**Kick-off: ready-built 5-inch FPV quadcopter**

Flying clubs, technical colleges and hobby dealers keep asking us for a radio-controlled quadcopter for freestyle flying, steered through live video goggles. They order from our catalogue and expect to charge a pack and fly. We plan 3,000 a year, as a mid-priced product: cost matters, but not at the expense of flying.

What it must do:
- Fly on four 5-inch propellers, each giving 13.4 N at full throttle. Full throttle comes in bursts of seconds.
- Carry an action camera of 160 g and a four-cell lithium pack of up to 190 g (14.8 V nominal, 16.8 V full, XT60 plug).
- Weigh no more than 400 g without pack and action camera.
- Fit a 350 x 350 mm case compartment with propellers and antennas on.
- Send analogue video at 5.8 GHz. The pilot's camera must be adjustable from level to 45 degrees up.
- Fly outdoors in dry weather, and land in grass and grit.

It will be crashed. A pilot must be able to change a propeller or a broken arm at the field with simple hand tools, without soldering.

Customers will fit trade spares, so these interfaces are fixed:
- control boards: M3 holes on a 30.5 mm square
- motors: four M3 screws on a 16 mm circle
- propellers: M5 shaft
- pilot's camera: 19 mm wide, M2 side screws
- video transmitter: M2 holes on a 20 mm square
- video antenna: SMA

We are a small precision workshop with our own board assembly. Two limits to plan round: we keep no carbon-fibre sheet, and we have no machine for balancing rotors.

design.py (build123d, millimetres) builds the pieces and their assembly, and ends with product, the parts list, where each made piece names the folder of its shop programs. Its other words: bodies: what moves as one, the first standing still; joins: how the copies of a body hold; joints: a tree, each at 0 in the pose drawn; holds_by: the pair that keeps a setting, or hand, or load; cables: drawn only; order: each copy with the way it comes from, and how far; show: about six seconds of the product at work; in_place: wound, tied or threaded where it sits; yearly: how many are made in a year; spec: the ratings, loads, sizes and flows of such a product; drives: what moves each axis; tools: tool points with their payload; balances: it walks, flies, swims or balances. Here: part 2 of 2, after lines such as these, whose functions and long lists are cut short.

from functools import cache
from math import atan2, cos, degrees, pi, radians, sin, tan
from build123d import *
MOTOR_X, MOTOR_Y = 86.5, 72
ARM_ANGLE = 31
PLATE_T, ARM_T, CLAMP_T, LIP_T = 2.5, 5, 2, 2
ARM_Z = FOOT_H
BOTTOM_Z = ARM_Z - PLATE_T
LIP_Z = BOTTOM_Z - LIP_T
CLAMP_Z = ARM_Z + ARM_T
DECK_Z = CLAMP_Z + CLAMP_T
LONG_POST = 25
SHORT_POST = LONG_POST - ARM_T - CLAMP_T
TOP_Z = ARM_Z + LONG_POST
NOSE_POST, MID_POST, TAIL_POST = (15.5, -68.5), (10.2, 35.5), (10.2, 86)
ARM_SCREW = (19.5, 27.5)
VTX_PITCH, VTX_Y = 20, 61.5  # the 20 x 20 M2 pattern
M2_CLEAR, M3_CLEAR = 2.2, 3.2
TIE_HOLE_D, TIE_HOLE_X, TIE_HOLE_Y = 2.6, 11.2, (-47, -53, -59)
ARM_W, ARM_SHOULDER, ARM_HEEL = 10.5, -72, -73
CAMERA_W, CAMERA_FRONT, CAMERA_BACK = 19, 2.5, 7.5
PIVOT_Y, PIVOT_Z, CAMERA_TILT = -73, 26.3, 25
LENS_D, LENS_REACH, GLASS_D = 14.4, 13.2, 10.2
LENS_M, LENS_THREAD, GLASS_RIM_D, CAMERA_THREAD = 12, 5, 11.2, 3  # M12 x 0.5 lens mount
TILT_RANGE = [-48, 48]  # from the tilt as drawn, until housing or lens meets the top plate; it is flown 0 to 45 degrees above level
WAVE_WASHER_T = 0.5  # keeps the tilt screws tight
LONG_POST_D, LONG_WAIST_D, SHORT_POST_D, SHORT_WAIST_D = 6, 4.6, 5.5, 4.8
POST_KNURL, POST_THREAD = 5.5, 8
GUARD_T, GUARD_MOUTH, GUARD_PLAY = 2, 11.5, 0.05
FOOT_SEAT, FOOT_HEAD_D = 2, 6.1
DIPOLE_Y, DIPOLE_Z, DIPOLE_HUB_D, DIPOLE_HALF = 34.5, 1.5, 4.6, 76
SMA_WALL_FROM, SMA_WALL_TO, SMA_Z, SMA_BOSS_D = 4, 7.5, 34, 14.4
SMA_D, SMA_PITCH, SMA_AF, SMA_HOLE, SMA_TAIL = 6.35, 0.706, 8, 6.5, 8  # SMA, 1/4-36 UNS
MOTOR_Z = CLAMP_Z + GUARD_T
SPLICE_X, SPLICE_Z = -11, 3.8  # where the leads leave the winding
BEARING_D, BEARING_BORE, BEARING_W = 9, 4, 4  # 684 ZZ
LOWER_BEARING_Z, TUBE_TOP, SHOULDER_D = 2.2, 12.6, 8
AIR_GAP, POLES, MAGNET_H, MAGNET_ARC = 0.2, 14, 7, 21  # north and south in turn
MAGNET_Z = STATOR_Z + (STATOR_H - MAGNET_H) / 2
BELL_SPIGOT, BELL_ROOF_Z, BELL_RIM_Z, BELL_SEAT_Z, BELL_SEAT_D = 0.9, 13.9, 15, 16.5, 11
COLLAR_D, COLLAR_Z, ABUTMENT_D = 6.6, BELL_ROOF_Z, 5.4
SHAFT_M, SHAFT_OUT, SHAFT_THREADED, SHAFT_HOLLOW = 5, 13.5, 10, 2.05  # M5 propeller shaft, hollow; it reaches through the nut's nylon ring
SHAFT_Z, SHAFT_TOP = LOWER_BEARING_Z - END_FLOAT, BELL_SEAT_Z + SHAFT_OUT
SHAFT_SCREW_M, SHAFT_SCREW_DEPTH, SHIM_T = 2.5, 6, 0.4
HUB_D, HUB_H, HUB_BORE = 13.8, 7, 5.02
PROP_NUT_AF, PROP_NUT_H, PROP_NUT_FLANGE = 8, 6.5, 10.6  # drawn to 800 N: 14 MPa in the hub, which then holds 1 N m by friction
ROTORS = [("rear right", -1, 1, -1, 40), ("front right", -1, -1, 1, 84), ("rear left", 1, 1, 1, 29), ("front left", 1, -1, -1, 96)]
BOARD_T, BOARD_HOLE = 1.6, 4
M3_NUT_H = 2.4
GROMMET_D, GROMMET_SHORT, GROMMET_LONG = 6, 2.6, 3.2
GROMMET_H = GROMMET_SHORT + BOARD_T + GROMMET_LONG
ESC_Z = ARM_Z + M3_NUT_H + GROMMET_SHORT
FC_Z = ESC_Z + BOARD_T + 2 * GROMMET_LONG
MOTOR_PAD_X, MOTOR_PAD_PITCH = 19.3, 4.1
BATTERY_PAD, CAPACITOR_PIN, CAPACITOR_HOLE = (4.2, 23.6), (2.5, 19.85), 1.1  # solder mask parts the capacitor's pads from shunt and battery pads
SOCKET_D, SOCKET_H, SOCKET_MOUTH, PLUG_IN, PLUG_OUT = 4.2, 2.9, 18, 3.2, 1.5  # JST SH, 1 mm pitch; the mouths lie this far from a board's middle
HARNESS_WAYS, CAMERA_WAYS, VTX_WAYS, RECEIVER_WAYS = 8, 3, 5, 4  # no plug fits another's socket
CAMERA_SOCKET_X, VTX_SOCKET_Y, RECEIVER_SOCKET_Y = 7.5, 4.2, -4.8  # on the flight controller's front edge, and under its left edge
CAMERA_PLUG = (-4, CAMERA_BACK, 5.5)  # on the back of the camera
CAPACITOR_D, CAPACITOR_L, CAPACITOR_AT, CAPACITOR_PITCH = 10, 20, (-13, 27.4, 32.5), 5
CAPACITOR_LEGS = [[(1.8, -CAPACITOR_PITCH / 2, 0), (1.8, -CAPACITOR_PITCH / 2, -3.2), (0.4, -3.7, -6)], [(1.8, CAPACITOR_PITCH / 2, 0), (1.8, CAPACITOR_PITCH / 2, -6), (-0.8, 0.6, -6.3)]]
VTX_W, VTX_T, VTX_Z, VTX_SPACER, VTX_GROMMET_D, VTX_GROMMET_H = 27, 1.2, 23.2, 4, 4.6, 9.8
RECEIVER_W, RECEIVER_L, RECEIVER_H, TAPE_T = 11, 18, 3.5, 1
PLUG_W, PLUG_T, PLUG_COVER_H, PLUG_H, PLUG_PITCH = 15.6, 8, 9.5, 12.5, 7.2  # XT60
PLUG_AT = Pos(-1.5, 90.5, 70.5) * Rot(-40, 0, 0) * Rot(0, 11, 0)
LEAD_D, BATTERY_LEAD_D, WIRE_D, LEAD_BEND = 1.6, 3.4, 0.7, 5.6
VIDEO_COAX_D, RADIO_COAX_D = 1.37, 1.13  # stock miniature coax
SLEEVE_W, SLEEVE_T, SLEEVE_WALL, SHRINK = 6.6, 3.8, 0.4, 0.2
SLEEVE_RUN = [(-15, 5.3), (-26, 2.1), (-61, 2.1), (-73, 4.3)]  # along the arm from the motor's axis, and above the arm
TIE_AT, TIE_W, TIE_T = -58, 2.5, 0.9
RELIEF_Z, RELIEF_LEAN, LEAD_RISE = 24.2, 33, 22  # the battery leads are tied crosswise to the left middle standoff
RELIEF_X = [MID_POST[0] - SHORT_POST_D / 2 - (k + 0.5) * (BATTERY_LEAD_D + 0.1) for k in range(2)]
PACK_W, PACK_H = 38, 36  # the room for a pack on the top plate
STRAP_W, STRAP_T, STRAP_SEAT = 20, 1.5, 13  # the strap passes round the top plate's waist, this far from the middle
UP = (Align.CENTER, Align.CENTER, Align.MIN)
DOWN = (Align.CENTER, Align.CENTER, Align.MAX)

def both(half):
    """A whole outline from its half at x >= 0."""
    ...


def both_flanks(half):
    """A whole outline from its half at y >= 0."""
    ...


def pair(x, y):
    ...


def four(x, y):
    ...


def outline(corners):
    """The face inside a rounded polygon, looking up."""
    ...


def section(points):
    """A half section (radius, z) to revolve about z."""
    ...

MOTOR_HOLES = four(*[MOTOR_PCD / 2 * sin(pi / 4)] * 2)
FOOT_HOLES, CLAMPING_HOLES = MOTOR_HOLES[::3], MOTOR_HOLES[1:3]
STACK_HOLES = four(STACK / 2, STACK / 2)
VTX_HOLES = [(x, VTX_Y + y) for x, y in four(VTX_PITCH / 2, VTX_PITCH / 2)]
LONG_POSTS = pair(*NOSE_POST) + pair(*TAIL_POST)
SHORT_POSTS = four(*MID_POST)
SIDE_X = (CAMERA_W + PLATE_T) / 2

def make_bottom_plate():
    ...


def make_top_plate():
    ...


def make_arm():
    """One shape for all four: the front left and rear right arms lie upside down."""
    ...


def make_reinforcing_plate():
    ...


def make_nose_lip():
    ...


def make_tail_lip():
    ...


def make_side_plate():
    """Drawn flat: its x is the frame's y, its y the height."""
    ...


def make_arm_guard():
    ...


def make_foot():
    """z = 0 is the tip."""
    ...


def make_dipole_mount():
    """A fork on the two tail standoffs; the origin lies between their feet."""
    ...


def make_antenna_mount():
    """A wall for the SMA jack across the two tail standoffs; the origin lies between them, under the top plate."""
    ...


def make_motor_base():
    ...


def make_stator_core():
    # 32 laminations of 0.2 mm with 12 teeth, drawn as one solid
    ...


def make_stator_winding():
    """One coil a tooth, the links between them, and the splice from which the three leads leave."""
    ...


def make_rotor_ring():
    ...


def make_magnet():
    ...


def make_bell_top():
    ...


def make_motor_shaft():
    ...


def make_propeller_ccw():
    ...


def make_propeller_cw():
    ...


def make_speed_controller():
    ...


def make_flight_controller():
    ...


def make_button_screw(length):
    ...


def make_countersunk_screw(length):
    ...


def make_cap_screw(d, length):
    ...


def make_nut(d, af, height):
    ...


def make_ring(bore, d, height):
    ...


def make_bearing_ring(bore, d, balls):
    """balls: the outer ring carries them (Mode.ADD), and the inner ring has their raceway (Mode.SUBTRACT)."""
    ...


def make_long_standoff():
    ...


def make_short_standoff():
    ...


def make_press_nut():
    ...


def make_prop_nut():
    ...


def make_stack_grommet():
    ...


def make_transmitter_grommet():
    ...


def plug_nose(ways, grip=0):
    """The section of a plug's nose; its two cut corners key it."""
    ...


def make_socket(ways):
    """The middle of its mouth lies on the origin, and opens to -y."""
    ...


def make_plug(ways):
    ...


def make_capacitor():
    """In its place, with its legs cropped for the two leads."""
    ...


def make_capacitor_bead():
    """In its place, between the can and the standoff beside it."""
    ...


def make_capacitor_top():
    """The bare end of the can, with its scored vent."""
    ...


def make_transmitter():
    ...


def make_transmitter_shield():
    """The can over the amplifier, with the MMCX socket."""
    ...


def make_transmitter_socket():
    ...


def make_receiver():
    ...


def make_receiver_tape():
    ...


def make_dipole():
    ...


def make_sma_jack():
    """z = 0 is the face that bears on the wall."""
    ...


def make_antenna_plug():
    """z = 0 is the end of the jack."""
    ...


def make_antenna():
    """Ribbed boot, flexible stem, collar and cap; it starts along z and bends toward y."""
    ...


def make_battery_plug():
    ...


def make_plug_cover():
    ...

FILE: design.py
def make_camera():
    """The origin lies on the tilt axis, and the lens looks along -y."""
    with BuildPart() as camera:
        with BuildSketch(Plane.XZ.offset(-CAMERA_BACK)):
            RectangleRounded(CAMERA_W, CAMERA_W, 1.5)
        extrude(amount=CAMERA_BACK + CAMERA_FRONT)
        chamfer(camera.edges().group_by(Axis.Y)[0], 1)
        with Locations(Plane.XZ.offset(CAMERA_FRONT)):
            with PolarLocations(9, 4, 45):
                Box(3, 0.8, 1.2, mode=Mode.SUBTRACT)
        with Locations(*pair(CAMERA_W / 2, 0)):
            Cylinder(1, 2 * CAMERA_THREAD, rotation=(0, 90, 0), mode=Mode.SUBTRACT)
        with Locations(Plane.XZ.offset(CAMERA_FRONT)):
            Cylinder(LENS_M / 2, LENS_THREAD + 1, align=DOWN, mode=Mode.SUBTRACT)
        extrude(CAMERA_SOCKET_AT * plug_nose(CAMERA_WAYS), -PLUG_IN, mode=Mode.SUBTRACT)
    return camera.part


GLASS_RIM = [(0, LENS_REACH - 1.8), (GLASS_RIM_D / 2, LENS_REACH - 1.8), (GLASS_RIM_D / 2, LENS_REACH - 1), (GLASS_D / 2, LENS_REACH - 1)]


def make_camera_lens():
    """Along z, from the tilt axis: lock ring, M12 barrel and hood."""
    with BuildPart() as lens:
        revolve(section([(0, CAMERA_FRONT - LENS_THREAD), (LENS_M / 2, CAMERA_FRONT - LENS_THREAD), (LENS_M / 2, CAMERA_FRONT), (6.8, CAMERA_FRONT), (6.8, 4.6), (LENS_M / 2, 4.6), (LENS_M / 2, 7.6),
                         (LENS_D / 2, 8.6), (LENS_D / 2, LENS_REACH - 0.6), (LENS_D / 2 - 0.6, LENS_REACH), (GLASS_D / 2, LENS_REACH), *GLASS_RIM[::-1]]), Axis.Z)
        with Locations((0, 0, CAMERA_FRONT)):
            with PolarLocations(6.9, 24):
                Cylinder(0.4, 2.1, align=UP, mode=Mode.SUBTRACT)
    return lens.part


def make_lens_glass():
    with BuildPart() as glass:
        with BuildSketch(Plane.XZ):
            with BuildLine():
                Polyline((0, LENS_REACH + 0.6), *GLASS_RIM, (GLASS_D / 2, LENS_REACH - 0.5))
                TangentArc((0, LENS_REACH + 0.6), (GLASS_D / 2, LENS_REACH - 0.5), tangent=(1, 0))
            make_face()
        revolve(axis=Axis.Z)
    return glass.part


def make_lead_sleeve():
    """Braid between two shrunk ends; the origin lies on the motor's axis, on top of the arm."""
    with BuildPart() as sleeve:
        with BuildLine() as run:
            FilletPolyline(*[(x, 0, z) for x, z in SLEEVE_RUN], radius=14)
        for start, end, grow, mode in [(0, 1, 0, Mode.ADD), (0, 0.33, SHRINK, Mode.ADD), (0.8, 1, SHRINK, Mode.ADD), (0, 1, -SLEEVE_WALL, Mode.SUBTRACT)]:
            with BuildSketch(Plane(run.wire() @ start, (0, 1, 0), run.wire() % start)):
                SlotOverall(SLEEVE_W + 2 * grow, SLEEVE_T + 2 * grow)
            sweep(path=run.wire().trim(start, end) if end - start < 1 else run.wire(), mode=mode)
    return sleeve.part


def make_cable_tie():
    """Round arm and sleeve, with its head beside the sleeve."""
    crown = SLEEVE_RUN[1][1] + SLEEVE_T / 2
    loop = lambda t: outline(both([(0, -ARM_T - t, 0), (ARM_W / 2 + t, -ARM_T - t, t), (ARM_W / 2 + t, 0.6 * t, t), (SLEEVE_W / 2 + 0.4 * t, crown + t, 1 + t), (0, crown + t, 0)]))
    with BuildPart() as tie:
        extrude(Plane.YZ * loop(TIE_T), TIE_W / 2, both=True)
        with Locations((0, -ARM_W / 2 - 0.4, 2.4)):
            Box(3.8, 3.8, 2.8, rotation=(62, 0, 0))
        extrude(Plane.YZ * loop(0), TIE_W, both=True, mode=Mode.SUBTRACT)
    return tie.part


def make_lead_tie():
    """Round the standoff, on whose axis its origin lies, and both battery leads."""
    post, far = SHORT_POST_D / 2, RELIEF_X[1] - BATTERY_LEAD_D / 2 - MID_POST[0] - 0.15
    loop = lambda t: outline(both_flanks([(far - t, 0, 0), (far - t, 2.9 + t, 1.5 + t), (-post, 4.1 + t, 3), (post + t, 4.1 + t, 2.6 + t), (post + t, 0, 0)]))
    with BuildPart() as tie:
        extrude(loop(TIE_T), TIE_W / 2, both=True)
        with Locations((far - 1.4, 0)):
            Box(2.8, 3.8, 3.8)
        extrude(loop(0), TIE_W, both=True, mode=Mode.SUBTRACT)
    return tie.part


def make_battery_strap():
    """Closed round the top plate's waist and the room for a pack; z = 0 is the plate's underside."""
    top = PLATE_T + PACK_H
    loop = lambda t: outline(both([(0, -t, 0), (STRAP_SEAT + 0.27 * t, -t, t), (PACK_W / 2 + t, 3.5 - 0.57 * t, 3 + t), (PACK_W / 2 + t, top + t, 3 + t), (0, top + t, 0)]))
    with BuildPart() as strap:
        extrude(Plane.XZ * loop(STRAP_T), STRAP_W / 2, both=True)
        extrude(Plane.XZ * loop(0), STRAP_W, both=True, mode=Mode.SUBTRACT)
        with Locations((0, 0, top + STRAP_T)):
            Box(PACK_W - 6, STRAP_W, STRAP_T, align=UP)
    return strap.part


# ================================================================ places
def spot(at, *point):
    return (at * Pos(*point)).position


def way(at, *direction):
    return spot(at, *direction) - at.position


def arm_place(side, end, z):
    """On a motor's axis, with x outward along the arm."""
    return Pos(side * MOTOR_X, end * MOTOR_Y, z) * Rot(0, 0, degrees(atan2(end * sin(radians(ARM_ANGLE)), side * cos(radians(ARM_ANGLE)))))


FLIP = Rot(180, 0, 0)
ARMS = [arm_place(side, end, CLAMP_Z) for _, side, end, _, _ in ROTORS]
SEATS = [arm_place(side, end, MOTOR_Z) for _, side, end, _, _ in ROTORS]
BELLS = [Pos(side * MOTOR_X, end * MOTOR_Y, MOTOR_Z) * Rot(0, 0, blade) for _, side, end, _, blade in ROTORS]
CAMERA_AT = Pos(0, PIVOT_Y, PIVOT_Z) * Rot(-CAMERA_TILT, 0, 0)
PIVOTS = [Pos(side * (CAMERA_W / 2 + PLATE_T), PIVOT_Y, PIVOT_Z) * Rot(0, side * 90, 0) for side in (-1, 1)]
CAMERA_SOCKET_AT = Pos(*CAMERA_PLUG) * Rot(0, 0, 180)
OVER_FC, UNDER_FC = Pos(0, 0, FC_Z + BOARD_T + SOCKET_H / 2), Pos(0, 0, FC_Z - SOCKET_H / 2)
SOCKETS = [Pos(0, -SOCKET_MOUTH, ESC_Z + BOARD_T + SOCKET_H / 2), UNDER_FC * Pos(0, -SOCKET_MOUTH, 0) * Rot(0, 180, 0)]
CAMERA_SOCKETS = [OVER_FC * Pos(CAMERA_SOCKET_X, -SOCKET_MOUTH, 0), CAMERA_AT * CAMERA_SOCKET_AT]
VIDEO_SOCKET, RADIO_SOCKET = (UNDER_FC * Pos(SOCKET_MOUTH, y, 0) * Rot(0, 0, 90) * Rot(0, 180, 0) for y in (VTX_SOCKET_Y, RECEIVER_SOCKET_Y))
CAPACITOR_END = Pos(*CAPACITOR_AT) * Pos(CAPACITOR_L, 0, 0)
VTX_AT = Pos(0, VTX_Y, VTX_Z)
JACK_AT = Pos(0, TAIL_POST[1] + SMA_WALL_FROM, SMA_Z) * Rot(90, 0, 0) * Rot(0, 180, 0)

if __name__ == "__main__":
    arm, clamp, side_plate = make_arm(), make_reinforcing_plate(), make_side_plate()
    long_post, short_post, guard, foot = make_long_standoff(), make_short_standoff(), make_arm_guard(), make_foot()
    base, core, winding, ring, magnet = make_motor_base(), make_stator_core(), make_stator_winding(), make_rotor_ring(), make_magnet()
    bell, shaft, prop_nut = make_bell_top(), make_motor_shaft(), make_prop_nut()
    outer_ring, inner_ring = make_bearing_ring(5.9, BEARING_D, Mode.ADD), make_bearing_ring(BEARING_BORE, 5.6, Mode.SUBTRACT)
    shim, shaft_screw = make_ring(2.7, ABUTMENT_D, SHIM_T), make_cap_screw(SHAFT_SCREW_M, 5)
    m3x10, m3x12, m3x16, m3x22 = (make_button_screw(length) for length in (10, 12, 16, 22))
    top_screw, press_nut, m3_nut, m2_nut = make_countersunk_screw(8), make_press_nut(), make_nut(3, 5.5, M3_NUT_H), make_nut(2, 4, 1.6)
    m2x5, m2x18, spacer = make_cap_screw(2, 5), make_cap_screw(2, 18), make_nut(2, 4, VTX_SPACER)
    stack_grommet, vtx_grommet, socket, plug = make_stack_grommet(), make_transmitter_grommet(), make_socket(HARNESS_WAYS), make_plug(HARNESS_WAYS)
    sleeve, tie, wave_washer, camera_plug = make_lead_sleeve(), make_cable_tie(), make_ring(M2_CLEAR, 5, WAVE_WASHER_T), make_plug(CAMERA_WAYS)
    bearing_zs = (LOWER_BEARING_Z, TUBE_TOP - BEARING_W)
    assembly = Compound(children=[
        Pos(0, 0, BOTTOM_Z) * make_bottom_plate(),  # Bottom plate-1
        Pos(0, 0, TOP_Z) * make_top_plate(),  # Top plate-1
        *[at * (Pos(0, 0, -ARM_T) if side == end else FLIP) * arm for at, (_, side, end, _, _) in zip(ARMS, ROTORS)],  # Arm
        *[Pos(0, 0, CLAMP_Z) * Rot(0, 0, turn) * clamp for turn in (180, 0)],  # Reinforcing plate
        Pos(0, 0, LIP_Z) * make_nose_lip(),  # Nose lip-1
        Pos(0, 0, LIP_Z) * make_tail_lip(),  # Tail lip-1
        *[Plane.YZ.offset(x - PLATE_T / 2).location * side_plate for x in (-SIDE_X, SIDE_X)],  # Side plate
        *[Pos(*at, ARM_Z) * long_post for at in LONG_POSTS],  # Long standoff
        *[Pos(*at, DECK_Z) * short_post for at in SHORT_POSTS],  # Short standoff
        *[Pos(*at, DECK_Z) * press_nut for at in four(*ARM_SCREW)],  # Press nut
        *[Pos(*at, BOTTOM_Z) * FLIP * m3x12 for at in four(*ARM_SCREW)],  # Arm screw
        *[Pos(*at, BOTTOM_Z) * FLIP * m3x16 for at in SHORT_POSTS],  # Root screw
        *[Pos(*at, LIP_Z) * FLIP * m3x10 for at in LONG_POSTS],  # Lip screw
        *[Pos(*at, TOP_Z + PLATE_T - 0.04) * top_screw for at in LONG_POSTS + SHORT_POSTS],  # Top screw
        *[at * guard for at in ARMS],  # Arm guard
        *[at * Pos(0, 0, -CLAMP_Z) * foot for at in ARMS],  # Foot
        *[at * Pos(*hole, -ARM_T - FOOT_SEAT * (hole in FOOT_HOLES)) * FLIP * m3x10 for at in ARMS for hole in MOTOR_HOLES],  # Motor screw
        *[at * base for at in SEATS],  # Motor base
        *[at * core for at in SEATS],  # Stator core
        *[at * winding for at in SEATS],  # Stator winding
        *[at * Pos(0, 0, z) * outer_ring for at in SEATS for z in bearing_zs],  # Bearing outer ring
        *[at * Pos(0, 0, z) * inner_ring for at in BELLS for z in bearing_zs],  # Bearing inner ring
        *[at * ring for at in BELLS],  # Rotor ring
        *[at * Pos(0, 0, MAGNET_Z) * Rot(0, 0, 360 * k / POLES) * magnet for at in BELLS for k in range(POLES)],  # Magnet
        *[at * bell for at in BELLS],  # Bell top
        *[at * shaft for at in BELLS],  # Motor shaft
        *[at * Pos(0, 0, SHAFT_Z - SHIM_T) * shim for at in BELLS],  # Shaft washer
        *[at * Pos(0, 0, SHAFT_Z - SHIM_T) * FLIP * shaft_screw for at in BELLS],  # Shaft screw
        *[at * Pos(0, 0, BELL_SEAT_Z) * make_propeller_cw() for at, rotor in zip(BELLS, ROTORS) if rotor[3] < 0],  # Propeller CW
        *[at * Pos(0, 0, BELL_SEAT_Z) * make_propeller_ccw() for at, rotor in zip(BELLS, ROTORS) if rotor[3] > 0],  # Propeller CCW
        *[at * Pos(0, 0, BELL_SEAT_Z + HUB_H) * prop_nut for at in BELLS],  # Propeller nut
        *[at * sleeve for at in ARMS],  # Lead sleeve
        *[at * Pos(TIE_AT, 0, 0) * tie for at in ARMS],  # Cable tie
        *[Pos(*at, BOTTOM_Z) * FLIP * m3x22 for at in STACK_HOLES],  # Stack screw
        *[Pos(*at, ARM_Z) * m3_nut for at in STACK_HOLES],  # Stack base nut
        *[Pos(*at, FC_Z + BOARD_T + GROMMET_SHORT) * m3_nut for at in STACK_HOLES],  # Stack nut
        *[Pos(*at, ARM_Z + M3_NUT_H) * way * stack_grommet for way in (Pos(), Pos(0, 0, 2 * GROMMET_H) * FLIP) for at in STACK_HOLES],  # Stack grommet
        Pos(0, 0, ESC_Z) * make_speed_controller(),  # Speed controller-1
        Pos(0, 0, FC_Z) * make_flight_controller(),  # Flight controller-1
        *[at * socket for at in SOCKETS],  # Harness socket
        *[at * plug for at in SOCKETS],  # Harness plug
        CAMERA_SOCKETS[0] * make_socket(CAMERA_WAYS),  # Camera socket-1
        *[at * camera_plug for at in CAMERA_SOCKETS],  # Camera plug
        VIDEO_SOCKET * make_socket(VTX_WAYS),  # Video socket-1
        VIDEO_SOCKET * make_plug(VTX_WAYS),  # Video plug-1
        RADIO_SOCKET * make_socket(RECEIVER_WAYS),  # Radio socket-1
        RADIO_SOCKET * make_plug(RECEIVER_WAYS),  # Radio plug-1
        Pos() * make_capacitor(),  # Capacitor-1
        Pos(*CAPACITOR_AT) * Pos(0.1, 0, 0) * Rot(0, -90, 0) * make_capacitor_top(),  # Capacitor top-1
        Pos() * make_capacitor_bead(),  # Capacitor bead-1
        Pos(*MID_POST, RELIEF_Z) * Rot(-RELIEF_LEAN, 0, 0) * make_lead_tie(),  # Battery lead tie-1
        PLUG_AT * make_battery_plug(),  # Battery plug-1
        PLUG_AT * make_plug_cover(),  # Plug cover-1
        Pos(0, 0, TOP_Z) * make_battery_strap(),  # Battery strap-1
        *[Pos(*at, BOTTOM_Z) * FLIP * m2x18 for at in VTX_HOLES],  # Transmitter screw
        *[Pos(*at, ARM_Z) * spacer for at in VTX_HOLES],  # Transmitter spacer
        *[Pos(*at, ARM_Z + VTX_SPACER) * vtx_grommet for at in VTX_HOLES],  # Transmitter grommet
        *[Pos(*at, ARM_Z + VTX_SPACER + VTX_GROMMET_H) * m2_nut for at in VTX_HOLES],  # Transmitter nut
        VTX_AT * make_transmitter(),  # Transmitter-1
        VTX_AT * make_transmitter_shield(),  # Transmitter shield-1
        VTX_AT * make_transmitter_socket(),  # Transmitter socket-1
        Pos(0, VTX_Y, ARM_Z) * make_receiver_tape(),  # Receiver tape-1
        Pos(0, VTX_Y, ARM_Z + TAPE_T) * make_receiver(),  # Receiver-1
        Pos(0, TAIL_POST[1], ARM_Z) * make_dipole_mount(),  # Dipole mount-1
        Pos(0, TAIL_POST[1] + DIPOLE_Y, ARM_Z + DIPOLE_Z) * Rot(0, 90, 0) * make_dipole(),  # Dipole-1
        Pos(0, TAIL_POST[1], TOP_Z) * make_antenna_mount(),  # Antenna mount-1
        JACK_AT * make_sma_jack(),  # SMA jack-1
        JACK_AT * Pos(0, 0, SMA_WALL_TO - SMA_WALL_FROM) * make_nut(SMA_D, SMA_AF, 1.8),  # SMA nut-1
        JACK_AT * Pos(0, 0, 10.5) * make_antenna_plug(),  # Antenna plug-1
        JACK_AT * Pos(0, 0, 20.5) * make_antenna(),  # Antenna-1
        CAMERA_AT * make_camera(),  # Camera-1
        CAMERA_AT * Rot(90, 0, 0) * make_camera_lens(),  # Camera lens-1
        CAMERA_AT * Rot(90, 0, 0) * make_lens_glass(),  # Lens glass-1
        *[at * wave_washer for at in PIVOTS],  # Camera washer
        *[at * Pos(0, 0, WAVE_WASHER_T) * m2x5 for at in PIVOTS],  # Camera screw
    ])


# ================================================================ wiring
# Battery rail, 4S, 16.8 V full: XT60 plug -> two 14 AWG leads -> speed controller, with the capacitor on two short 20 AWG leads beside its pads.
# 20 A in cruise, 4 x 44 A in bursts of seconds (the plug takes 60 A for good and 180 A briefly; a 1500 mAh pack lasts 30 s at full throttle).
# Transistors (1.6 milliohm hot) and shunt lose 13 W at 4 x 30 A and 28 W at 4 x 44 A: a rise of 40 K and 80 K in the propellers' wash.
# Motors 1 to 4: three 20 AWG leads each, to one 45 A channel of the speed controller. They have no brake or encoder: braking is electric, commutation by back-EMF.
# Harness, eight wires: battery (0.4 A), two grounds, current signal and four DShot commands, between the speed controller and the flight controller.
# 5 V rail, 2 A, from the flight controller: camera (5 V, ground, video). A diode from it, and one from USB, feed the receiver (supply, ground, two UART lines)
# and the 3.3 V rail for processor, gyro and display chip.
# 9 V rail, 2 A, from the flight controller: video transmitter (9 V, ground, video, control).
# Camera, receiver and transmitter each plug into the flight controller; the last two come with their leads soldered on. Coax: transmitter -> SMA jack, receiver -> dipole.
# Stop: the radio's arming switch, or loss of the link, stops all four drives; pulling the plug isolates them. Such aircraft have no fuse: the flight
# controller measures the pack's voltage and current and warns on the pilot's screen. For flight the 4S pack is strapped on the top plate
def cable(d, finish, points, first, last, body="frame"):
    """Through the points, leaving and arriving in the given directions; a point may carry its own after x, y, z. The first point lies on body."""
    given, points = [tuple(p)[3:] for p in points], [Vector(tuple(p)[:3]) for p in points]
    ways = [Vector(first), *(Vector(own) if own else (b - a).normalized() + (c - b).normalized() for own, a, b, c in zip(given[1:], points, points[1:], points[2:])), Vector(last)]
    return {"d": d, "finish": finish, "through": [[body if k == 0 else "frame", [round(v, 2) for v in p], [round(v, 3) for v in w.normalized()]] for k, (p, w) in enumerate(zip(points, ways))]}


def motor_lead(side, end, k):
    """k = 0 goes to the pad nearest its own arm."""
    at, across = arm_place(side, end, CLAMP_Z), side * end * (k - 1) * (LEAD_D + 0.05)
    (x0, z0), (x1, z1), (x2, z2), (x3, z3) = SLEEVE_RUN
    along = [(SPLICE_X, GUARD_T + SPLICE_Z), (x0, z0), (x1 + 3, z1 + 0.95), (x1 - 3, z1), ((x1 + x2) / 2, z1), (x2 + 2, z2), (x2 - 3, z2 + 0.55), (x3, z3)]
    pad_y, lane, top = (2.5 - k) * MOTOR_PAD_PITCH, 10.9 - k * (LEAD_D + 0.1), ESC_Z + BOARD_T + LEAD_D / 2
    inside = [(16.6 - 0.9 * k, 29.6 + 1.3 * k, 22.9), (lane + 0.6, 22.5 + 0.6 * k, 22.9)]
    bend = [(side * (lane + LEAD_BEND * (1 - cos(a))), end * (pad_y + LEAD_BEND * (1 - sin(a))), 22.6 - 0.5 * a, side * sin(a), -end * cos(a), -0.09) for a in (0, pi / 4, pi / 2)]
    return cable(LEAD_D, "black rubber", [spot(at, x, across, z) for x, z in along] + [(side * x, end * y, z) for x, y, z in inside] + bend + [(side * (MOTOR_PAD_X + 0.6), end * pad_y, top + 0.4)],
                 way(at, -1, 0, 0), (side, 0, -0.35))


def battery_lead(side, finish):
    x, y = BATTERY_PAD
    start = (side * x, y, ESC_Z + BOARD_T + BATTERY_LEAD_D / 2)
    entry = [spot(PLUG_AT, side * PLUG_PITCH / 2, 0, z) for z in (-1, PLUG_COVER_H)]
    tied = (RELIEF_X[side < 0], MID_POST[1], RELIEF_Z, 0, 1, tan(radians(LEAD_RISE)))
    return cable(BATTERY_LEAD_D, finish, [start, tied, (side * 1.8, 57 - side, 37.9 - 0.3 * side), (side * 1.6 - 0.6, 74 + side * 1.6, 49.5 - side), *entry],
                 ((tied[0] - start[0]) / 5.5, 1, 0.15), way(PLUG_AT, 0, 0, 1))


def capacitor_lead(side, finish):
    bend, end = (spot(CAPACITOR_END, *point) for point in CAPACITOR_LEGS[side < 0][1:])
    return cable(LEAD_D, finish, [end, (side * CAPACITOR_PIN[0], CAPACITOR_PIN[1], ESC_Z + BOARD_T + 0.4)], end - bend, (-0.3, -0.4, -1))


def plug_way(at, ways, k):
    """Where wire k leaves its plug."""
    return spot(at, k - (ways - 1) / 2, -PLUG_OUT, 0)


def harness_wire(k):
    (x, y, low), high = plug_way(SOCKETS[0], HARNESS_WAYS, k), SOCKETS[1].position.Z
    return cable(WIRE_D, RED_WIRE if k == 0 else "light grey plastic", [(x, y, low), (x, y - 7, low, 0, -1, 0), (x, y - 10.5, low + 3.5, 0, 0, 1), (x, y - 7, low + 7, 0, 1, 0), (x, y, high)], (0, -1, 0), (0, 1, 0))


def camera_wire(k, finish):
    board, camera = plug_way(CAMERA_SOCKETS[0], CAMERA_WAYS, k), plug_way(CAMERA_SOCKETS[1], CAMERA_WAYS, CAMERA_WAYS - 1 - k)
    return cable(WIRE_D, finish, [camera, (k - 5.5, -55, 22), (k - 6.6, -44, 25), (1.2 * k - 6.2, -34, 30.5), (1.4 * k + 1, -27, 31.4), board], way(CAMERA_AT, 0, 1, 0), (0, 1, 0), "camera")


def tail_wire(start, lane, z, tail, finish):
    """Out of its plug, and aft outside the stack and the left middle standoff."""
    return cable(WIRE_D, finish, [start, (start.X + 3.5 + lane, start.Y + 3.5 + lane, z, 0, 1, 0), (22.6 + lane, 17, z + 1), (16.6 + lane, 35.5, z + 1.5), *tail], (1, 0, 0), (0, 1, 0))


RED_WIRE = "#e8404a plastic"
WIRE_COLOURS = [RED_WIRE, "black rubber", "#e8b820 plastic", "white plastic"]

CABLES = [
    *[motor_lead(side, end, k) for _, side, end, _, _ in ROTORS for k in range(3)],
    battery_lead(1, RED_WIRE), battery_lead(-1, "black rubber"),
    capacitor_lead(1, RED_WIRE), capacitor_lead(-1, "black rubber"),
    *[harness_wire(k) for k in range(HARNESS_WAYS)],
    *[camera_wire(k, WIRE_COLOURS[k]) for k in range(CAMERA_WAYS)],
    *[tail_wire(plug_way(VIDEO_SOCKET, VTX_WAYS, k), 0.9 * k, 25.6, [(8 + 1.1 * k, 42.2 + 0.5 * k, 25.8), (3.4 + k, VTX_Y - VTX_W / 2 + 1.2, VTX_Z + VTX_T + WIRE_D / 2)], colour) for k, colour in enumerate(WIRE_COLOURS)],
    *[tail_wire(plug_way(RADIO_SOCKET, RECEIVER_WAYS, k), 0.9 * k, 24, [(8.5 + 1.1 * k, 43.4 + 0.5 * k, 22.4), (1 + k, VTX_Y - RECEIVER_L / 2, ARM_Z + TAPE_T + 2)], colour) for k, colour in enumerate(WIRE_COLOURS)],
    cable(VIDEO_COAX_D, "black rubber", [spot(JACK_AT, 0, 0, -SMA_TAIL), (-1, 70.5, 33.4, -0.15, -1, 0), (-8.8, 61.5, 34, -1, 0, 0), (-16.4, 68.5, 31.5, -0.25, 1, -0.5), (-18.2, 75.5, 27), (-18.3, 78.5, 21.1), (-14.2, 78.6, 17.2), (-8.8, 77, 18.2),
                                spot(VTX_AT, -4, (VTX_W + VIDEO_COAX_D) / 2, -1.8)], (0, -1, 0), (1, -0.2, 0.7)),
    cable(RADIO_COAX_D, "black rubber", [(0, VTX_Y + RECEIVER_L / 2, ARM_Z + TAPE_T + 2), (0, 92, 15.5), (0, TAIL_POST[1] + DIPOLE_Y - DIPOLE_HUB_D / 2, ARM_Z + DIPOLE_Z)], (0, 1, 0), (0, 1, 0)),
]


# ================================================================ product
def copies(name, first, last=None):
    return [f"{name}-{k}" for k in range(first, (last or first) + 1)]


def put(names, direction, travel=30, **more):
    return {"put": names, "from": list(direction), "travel": travel, **more}


def made(folder, material, finish):
    return {"folder": folder, "material": material, "finish": finish}


def bought(name, finish, material, grams, **more):
    return {"bought": name, "finish": finish, "material": material, "grams": grams, **more}


def thread(d, pitch, start, end, male=False):
    return {"male": male, "d": d, "pitch": pitch, "from": list(start), "to": list(end)}


ABOVE, BELOW = (0, 0, 1), (0, 0, -1)
CARBON = "phenolic laminate"
CARBON_LOOK, TPU_LOOK, GUNMETAL, BLACK_STEEL = "#2b2b30 plastic", "#e3281e plastic", "#5f5c68 anodised aluminium", "blackened steel"
PROP_NAMES = ["Propeller CW-1", "Propeller CCW-1", "Propeller CCW-2", "Propeller CW-2"]
STATOR_NAME = "wound stator 23 x 6.5, 12 slots, 2450 rpm/V, 16.8 V 44 A"
CAMERA_NAME = "FPV camera 19 mm with M2 inserts, 2.1 mm lens, 5 V 0.6 W"
VTX_NAME = "video transmitter module 5.8 GHz 600 mW, 9 V 3 W"
ANTENNA_NAME = "5.8 GHz RHCP antenna with SMA plug"
CAPACITOR_NAME = "low-ESR electrolytic capacitor 1000 uF 35 V, 10 x 20"
PLUG_NAME = "XT60H battery plug, 60 A"
PLUGGED = [("Harness plug-1", "Harness socket-1"), ("Harness plug-2", "Harness socket-2"), ("Camera plug-1", "Camera socket-1"), ("Camera plug-2", "Camera-1"),
           ("Video plug-1", "Video socket-1"), ("Radio plug-1", "Radio socket-1")]


def connector(name, ways):
    return {f"{name} socket": bought(f"JST SH socket, {ways} ways, 1 A", "#e6dcc4 plastic", "PA6", round(0.02 * ways, 2)),
            f"{name} plug": bought(f"JST SH plug, {ways} ways, 1 A", "white plastic", "PA6", round(0.01 * ways, 2))}


def post(length, d, grams):
    return bought(f"knurled aluminium standoff M3 x {length}, {d} across", GUNMETAL, "aluminium 6061-T6", grams,
                  threads=[thread(3, 0.5, (0, 0, 0), (0, 0, POST_THREAD)), thread(3, 0.5, (0, 0, length), (0, 0, length - POST_THREAD))])


def magnets(n):
    return copies("Magnet", POLES * (n - 1) + 1, POLES * n)


def rotor_body(n):
    return [f"{name}-{n}" for name in ("Rotor ring", "Bell top", "Motor shaft", "Shaft washer", "Shaft screw", "Propeller nut")] + [PROP_NAMES[n - 1]] + copies("Bearing inner ring", 2 * n - 1, 2 * n) + magnets(n)


def motor_joins(n):
    return [[f"Stator core-{n}", f"Motor base-{n}", "glue"], [f"Bell top-{n}", f"Motor shaft-{n}", "press"], [f"Rotor ring-{n}", f"Bell top-{n}", "press"],
            *[[f"Bearing outer ring-{k}", f"Motor base-{n}", "press"] for k in (2 * n - 1, 2 * n)],
            *[[name, f"Rotor ring-{n}", "glue"] for name in magnets(n)], [f"Cable tie-{n}", f"Arm-{n}", "tie"],
            # These light presses only centre the rings; retaining compound holds them, hot or cold
            [f"Rotor ring-{n}", f"Bell top-{n}", "glue"], *[[f"Bearing outer ring-{k}", f"Motor base-{n}", "glue"] for k in (2 * n - 1, 2 * n)]]


def thread_locks(n):
    pairs = [(f"Shaft screw-{n}", f"Motor shaft-{n}"), (f"Arm screw-{n}", f"Press nut-{n}"), *((name, f"Motor base-{n}") for name in copies("Motor screw", 4 * n - 3, 4 * n))]
    return [[*pair, "glue"] for pair in pairs]


def motor_steps(n):
    bearing = lambda k: [f"Bearing outer ring-{k}", f"Bearing inner ring-{k}"]
    # Each magnet comes in through the ring's open end, and is pushed outward over the lip into its notch of the comb
    seat = lambda k: [[round(v, 2) for v in way(BELLS[n - 1] * Rot(0, 0, 360 * k / POLES), -0.8, 0, 0)], [0, 0, -12]]
    return [{"group": f"rotor {n}", "steps": [{"put": [f"Rotor ring-{n}"]}, put([f"Bell top-{n}"], ABOVE, 10), put([f"Motor shaft-{n}"], BELOW, 30),
                                              *[{"put": [name], "path": seat(k)} for k, name in enumerate(magnets(n))]]},
            {"group": f"motor {n}", "steps": [{"put": [f"Motor base-{n}"]}, put(bearing(2 * n - 1), BELOW, 10), put(bearing(2 * n), ABOVE, 10),
                                              put([f"Stator core-{n}", f"Stator winding-{n}"], ABOVE, 15), put([f"@rotor {n}"], ABOVE, 20),
                                              put([f"Shaft washer-{n}"], BELOW, 6), put([f"Shaft screw-{n}"], BELOW, 12)]}]


def board_steps(group, board, n, *soldered):
    return {"group": group, "steps": [{"put": [board]}, *soldered, put([f"Harness socket-{n}"], ABOVE if n == 1 else BELOW, 8), put(copies("Stack grommet", 4 * n - 3, 4 * n), BELOW if n == 2 else ABOVE, 10)]}


EACH = range(1, len(ROTORS) + 1)
THRUST = 13.4  # newtons a rotor; the four lift 7.8 times the weight with battery and action camera
product = {
    "name": "5-inch freestyle FPV quadcopter",
    "yearly": 3000,
    "pieces": {
        "Bottom plate": made("bottom_plate", CARBON, CARBON_LOOK),
        "Top plate": made("top_plate", CARBON, CARBON_LOOK),
        "Arm": made("arm", CARBON, CARBON_LOOK),
        "Reinforcing plate": made("reinforcing_plate", CARBON, CARBON_LOOK),
        "Nose lip": made("nose_lip", CARBON, CARBON_LOOK),
        "Tail lip": made("tail_lip", CARBON, CARBON_LOOK),
        "Side plate": made("side_plate", CARBON, CARBON_LOOK),
        "Long standoff": post(LONG_POST, LONG_POST_D, 1.1),
        "Short standoff": post(SHORT_POST, SHORT_POST_D, 0.7),
        "Arm guard": made("arm_guard", "TPU", TPU_LOOK),
        "Foot": made("foot", "TPU", TPU_LOOK),
        "Dipole mount": made("dipole_mount", "TPU", TPU_LOOK),
        "Antenna mount": made("antenna_mount", "TPU", TPU_LOOK),
        "Motor base": made("motor_base", "aluminium 7075-T6", GUNMETAL),
        "Bell top": made("bell_top", "aluminium 7075-T6", GUNMETAL),
        "Rotor ring": made("rotor_ring", "free-cutting steel 11SMnPb30", "#96949b nickel"),
        "Motor shaft": {**made("motor_shaft", "alloy steel 42CrMo4", BLACK_STEEL),
                        "threads": [thread(SHAFT_M, 0.8, (0, 0, SHAFT_TOP), (0, 0, SHAFT_TOP - SHAFT_THREADED), True), thread(SHAFT_SCREW_M, 0.45, (0, 0, SHAFT_Z), (0, 0, SHAFT_Z + SHAFT_SCREW_DEPTH))]},
        "Propeller CW": made("propeller_cw", "PC", "#ff7080 plastic"),
        "Propeller CCW": made("propeller_ccw", "PC", "#ff7080 plastic"),
        "Speed controller": made("speed_controller", "FR4", "black plastic"),
        "Flight controller": made("flight_controller", "FR4", "black plastic"),
        "Stator core": bought(STATOR_NAME, "dark green paint", "electrical steel M270-35A", 8),
        "Stator winding": bought(STATOR_NAME, "copper", "copper", 5),
        "Magnet": bought("arc magnet N52SH, 7 x 4.5 x 1.3", "nickel", "NdFeB", 0.3),
        "Bearing outer ring": {"bought": "BEARING 684"},
        "Bearing inner ring": {"bought": "BEARING 684"},
        "Shaft washer": bought("brass shim washer 2.7 x 5.4 x 0.4", "brass", "brass C260", 0.06),
        "Shaft screw": {"bought": "ISO4762 M2.5x5"},
        "Propeller nut": bought("flanged nylon-insert lock nut M5, aluminium", "black paint", "aluminium 7075-T6", 0.7, threads=[thread(SHAFT_M, 0.8, (0, 0, 0), (0, 0, PROP_NUT_H))]),
        "Press nut": {"bought": "CLINCH M3"},
        "Arm screw": {"bought": "ISO7380 M3x12"},
        "Root screw": {"bought": "ISO7380 M3x16", "finish": BLACK_STEEL},
        "Lip screw": {"bought": "ISO7380 M3x10", "finish": BLACK_STEEL},
        "Top screw": {"bought": "ISO10642 M3x8", "finish": BLACK_STEEL},
        "Motor screw": {"bought": "ISO7380 M3x10", "finish": BLACK_STEEL},
        "Stack screw": {"bought": "ISO7380 M3x22", "finish": BLACK_STEEL},
        "Stack base nut": {"bought": "ISO4032 M3", "finish": BLACK_STEEL},
        "Stack nut": bought("nylon hexagon nut M3", "black plastic", "PA6", 0.05, threads=[thread(3, 0.5, (0, 0, 0), (0, 0, M3_NUT_H))]),
        "Stack grommet": bought("silicone damping grommet M3, 6 x 7.4", "#d8301e rubber", "silicone", 0.16),
        **connector("Harness", HARNESS_WAYS), **connector("Camera", CAMERA_WAYS), **connector("Video", VTX_WAYS), **connector("Radio", RECEIVER_WAYS),
        "Capacitor": bought(CAPACITOR_NAME, "black plastic", "aluminium 1050-H14", 2.6),
        "Capacitor top": bought(CAPACITOR_NAME, "aluminium", "aluminium 1050-H14", 0.03),
        "Capacitor bead": bought("neutral silicone adhesive", "black rubber", "silicone", 0.02),
        "Battery plug": bought(PLUG_NAME, "#ffc832 plastic", "PA6", 3.4),
        "Plug cover": bought(PLUG_NAME, "#77777f plastic", "PA6", 0.7),
        "Battery strap": bought("hook-and-loop battery strap 20 x 220, rubber-faced", "black fabric", "fabric", 6, flexible=True),
        "Transmitter screw": {"bought": "ISO4762 M2x18", "finish": BLACK_STEEL},
        "Transmitter spacer": bought("nylon hexagon spacer nut M2 x 4", "black plastic", "PA6", 0.05, threads=[thread(2, 0.4, (0, 0, 0), (0, 0, VTX_SPACER))]),
        "Transmitter grommet": bought("silicone damping grommet M2, 4.6 x 9.8", "#d8301e rubber", "silicone", 0.14),  # a grommet and a soft spacer as one
        "Transmitter nut": bought("nylon hexagon nut M2", "black plastic", "PA6", 0.02, threads=[thread(2, 0.4, (0, 0, 0), (0, 0, 1.6))]),
        "Transmitter": bought(VTX_NAME, "black plastic", "FR4", 3.5),
        "Transmitter shield": bought(VTX_NAME, "nickel", "nickel silver", 1.2),
        "Transmitter socket": bought(VTX_NAME, "#e6dcc4 plastic", "PA6", 0.1),
        "Receiver": bought("868 MHz radio receiver in its sleeve, 5 V 0.3 W", "black plastic", "FR4", 0.8),
        "Receiver tape": bought("double-sided foam tape, 1 mm", "grey foam", "foam", 0.05),
        "Dipole": bought("868 MHz T dipole antenna", "black rubber", "rubber", 2.5),
        "SMA jack": bought("SMA bulkhead jack on a coax pigtail", "gold", "brass C360", 2.2, threads=[thread(SMA_D, SMA_PITCH, (0, 0, 0), (0, 0, 10.5), True)]),
        "SMA nut": bought("SMA panel nut 1/4-36", "gold", "brass C360", 0.3, threads=[thread(SMA_D, SMA_PITCH, (0, 0, 0), (0, 0, 1.8))]),
        "Antenna plug": bought(ANTENNA_NAME, "gold", "brass C360", 2.5, threads=[thread(SMA_D, SMA_PITCH, (0, 0, -4), (0, 0, 0))]),
        "Antenna": bought(ANTENNA_NAME, "#26242a plastic", "ABS", 3),
        "Camera": bought(CAMERA_NAME, "#e0283c paint", "ABS", 3.5, threads=[thread(LENS_M, 0.5, (0, -CAMERA_FRONT, 0), (0, LENS_THREAD - CAMERA_FRONT, 0)),
                                                                            *(thread(2, 0.4, (s * CAMERA_W / 2, 0, 0), (s * (CAMERA_W / 2 - CAMERA_THREAD), 0, 0)) for s in (-1, 1))]),
        "Camera lens": bought(CAMERA_NAME, "black plastic", "aluminium 6061-T6", 4, threads=[thread(LENS_M, 0.5, (0, 0, CAMERA_FRONT - LENS_THREAD), (0, 0, CAMERA_FRONT), True)]),
        "Lens glass": bought(CAMERA_NAME, "#14101a plastic", "glass", 0.5),
        "Camera washer": {"bought": "DIN137 M2", "finish": BLACK_STEEL},
        "Camera screw": {"bought": "ISO4762 M2x5"},
        "Lead sleeve": bought("braided polyester sleeve 6 mm with heat-shrunk ends", "black fabric", "fabric", 0.4),
        "Cable tie": bought("nylon cable tie 2.5 mm", "black plastic", "PA6", 0.15, flexible=True),
        "Battery lead tie": bought("nylon cable tie 2.5 mm, short", "black plastic", "PA6", 0.13, flexible=True),
    },
    "bodies": {"frame": ["Bottom plate-1"], **{f"{name} rotor": rotor_body(n) for n, (name, *_) in zip(EACH, ROTORS)}, "camera": ["Camera-1", "Camera lens-1", "Lens glass-1", "Camera plug-2", *copies("Camera washer", 1, 2), *copies("Camera screw", 1, 2)]},
    "joins": [
        *[join for n in EACH for join in motor_joins(n) + thread_locks(n)],
        *[[f"Press nut-{n}", f"Reinforcing plate-{(n + 1) // 2}", "press"] for n in EACH],
        ["Harness socket-1", "Speed controller-1", "solder"], *[[name, "Flight controller-1", "solder"] for name in ("Harness socket-2", "Camera socket-1", "Video socket-1", "Radio socket-1")],
        *[[plug, socket, "press"] for plug, socket in PLUGGED],  # SH plugs hold by friction
        ["Receiver tape-1", "Bottom plate-1", "glue"], ["Receiver-1", "Receiver tape-1", "glue"], ["Dipole-1", "Dipole mount-1", "snap"],
        ["Capacitor bead-1", "Capacitor-1", "glue"], ["Capacitor bead-1", "Short standoff-3", "glue"], ["Battery lead tie-1", "Short standoff-4", "tie"],
        ["Battery strap-1", "Top plate-1", "tie"],
    ],
    "joints": [
        *[{"name": name, "type": "hinge", "on": "frame", "moves": f"{name} rotor", "at": [side * MOTOR_X, end * MOTOR_Y, MOTOR_Z + TUBE_TOP - BEARING_W / 2], "axis": [0, 0, hand]} for name, side, end, hand, _ in ROTORS],
        {"name": "camera tilt", "type": "hinge", "on": "frame", "moves": "camera", "at": [0, PIVOT_Y, PIVOT_Z], "axis": [-1, 0, 0], "range": TILT_RANGE, "holds_by": ["Camera-1", "Side plate-1"]},  # clamped by both screws, and slackened to set
    ],
    # 3.9 mN m/A at 30 A and 44 A, less 2 A of idle current; at 28,000 rpm a propeller takes about 0.15 N m and gives its full thrust
    "drives": [{"joint": name, "by": [f"Stator core-{n}", f"Rotor ring-{n}"], "rated": 0.11, "peak": 0.164, "speed": 28000 * 6, "brake": False} for n, (name, *_) in zip(EACH, ROTORS)],
    "tools": [{"on": "Top plate-1", "at": [0, TIE_HOLE_Y[1], TOP_Z + PLATE_T], "payload_kg": 0.16},  # action camera
              {"on": "Top plate-1", "at": [0, 0, TOP_Z + PLATE_T], "payload_kg": 0.19}],  # battery
    "balances": True,
    "cables": CABLES,
    "order": [
        *[step for n in EACH for step in motor_steps(n)],
        *[{"group": f"clamp {n}", "steps": [{"put": [f"Reinforcing plate-{n}"]}, put(copies("Press nut", 2 * n - 1, 2 * n), ABOVE, 6)]} for n in (1, 2)],
        board_steps("speed controller", "Speed controller-1", 1),
        board_steps("flight controller", "Flight controller-1", 2, put(["Camera socket-1"], ABOVE, 8), put(["Video socket-1", "Radio socket-1"], BELOW, 8)),
        {"group": "transmitter", "steps": [{"put": ["Transmitter-1", "Transmitter shield-1", "Transmitter socket-1"]}, put(copies("Transmitter grommet", 1, 4), BELOW, 14)]},
        {"group": "antenna mount", "steps": [{"put": ["Antenna mount-1"]}, put(["SMA jack-1"], (0, -1, 0), 20), put(["SMA nut-1"], (0, 1, 0), 12)]},
        {"group": "camera", "steps": [{"put": ["Camera-1", "Camera lens-1", "Lens glass-1"]}, put(["Camera plug-2"], way(CAMERA_AT, 0, 1, 0), 6),
                                      *[put([f"{name}-{n}"], (side, 0, 0), 10) for n, side in ((1, -1), (2, 1)) for name in ("Side plate", "Camera washer", "Camera screw")]]},
        {"put": ["Bottom plate-1"]},
        put(copies("Stack screw", 1, 4), BELOW, 26), put(copies("Stack base nut", 1, 4), ABOVE, 25), put(copies("Transmitter screw", 1, 4), BELOW, 22), put(copies("Transmitter spacer", 1, 4), ABOVE, 20),
        *[put([f"Arm-{n}"], ABOVE, 10) for n in EACH], put(["@clamp 1"], ABOVE, 10), put(["@clamp 2"], ABOVE, 10),
        put(copies("Arm screw", 1, 4), BELOW, 16), put(copies("Root screw", 1, 4), BELOW, 20), put(copies("Short standoff", 1, 4), ABOVE, 12),
        put(["Nose lip-1", "Tail lip-1"], BELOW, 10), put(copies("Lip screw", 1, 4), BELOW, 14), put(copies("Long standoff", 1, 4), ABOVE, 12),
        *[put([f"Arm guard-{n}"], way(at, 1, 0, 0), 40) for n, at in zip(EACH, ARMS)],
        *[put([f"@motor {n}"], ABOVE, 10) for n in EACH], put(copies("Foot", 1, 4), BELOW, 10), put(copies("Motor screw", 1, 16), BELOW, 25),
        put(copies("Lead sleeve", 1, 4), ABOVE, 25), {"put": copies("Cable tie", 1, 4), "in_place": "tied"},
        # Motor and battery leads are soldered while their pads lie open from above; the capacitor comes after them
        put(["@speed controller"], ABOVE, 25), put(["Battery plug-1", "Plug cover-1"], ABOVE, 10), {"put": ["Battery lead tie-1"], "in_place": "tied"},
        put(["Capacitor-1", "Capacitor top-1"], ABOVE, 15), {"put": ["Capacitor bead-1"], "in_place": "poured"}, put(["Harness plug-1"], (0, -1, 0), 5),
        put(["@flight controller"], ABOVE, 20), put(copies("Stack nut", 1, 4), ABOVE, 10), put(["Harness plug-2"], (0, -1, 0), 5),
        # The dipole's coax is plugged onto the receiver before the transmitter covers it
        put(["Dipole mount-1"], ABOVE, 30), put(["Dipole-1"], (0, 1, 0), 10), put(["Receiver tape-1"], ABOVE, 30), put(["Receiver-1"], ABOVE, 30), put(["Radio plug-1"], (1, 0, 0), 8),
        put(["@transmitter"], ABOVE, 25), put(copies("Transmitter nut", 1, 4), ABOVE, 10), put(["Video plug-1"], (1, 0, 0), 8),
        put(["@antenna mount"], ABOVE, 20), put(["Antenna plug-1", "Antenna-1"], (0, 1, 0), 10),
        put(["@camera"], ABOVE, 35), put(["Camera plug-1"], (0, -1, 0), 5), put(["Top plate-1"], ABOVE, 10), put(copies("Top screw", 1, 8), ABOVE, 12),
        {"put": ["Battery strap-1"], "in_place": "tied"},
        put(PROP_NAMES, ABOVE, 20), put(copies("Propeller nut", 1, 4), ABOVE, 12),
    ],
    "show": [
        {"move": {"camera tilt": -25}, "seconds": 0.7}, {"move": {"camera tilt": 20}, "seconds": 0.8},
        {"move": {"camera tilt": 0, **{name: 360 for name, *_ in ROTORS}}, "seconds": 1.2},
        {"move": {name: 1440 + 180 * side for name, side, *_ in ROTORS}, "seconds": 1.6, "steady": True},
        {"move": {name: 2880 + 180 * (side + end) for name, side, end, *_ in ROTORS}, "seconds": 1.8, "steady": True},
    ],
    "spec": {"grams": 352, "volts": 16.8, "mates": [["Bottom plate-1", "holes 30.5"], ["Motor base-1", "PCD 16"], ["Motor shaft-1", "M5"]],
             "loads": [{"on": f"Motor base-{n}", "newtons": THRUST, "way": [0, 0, 1]} for n in EACH]},
}
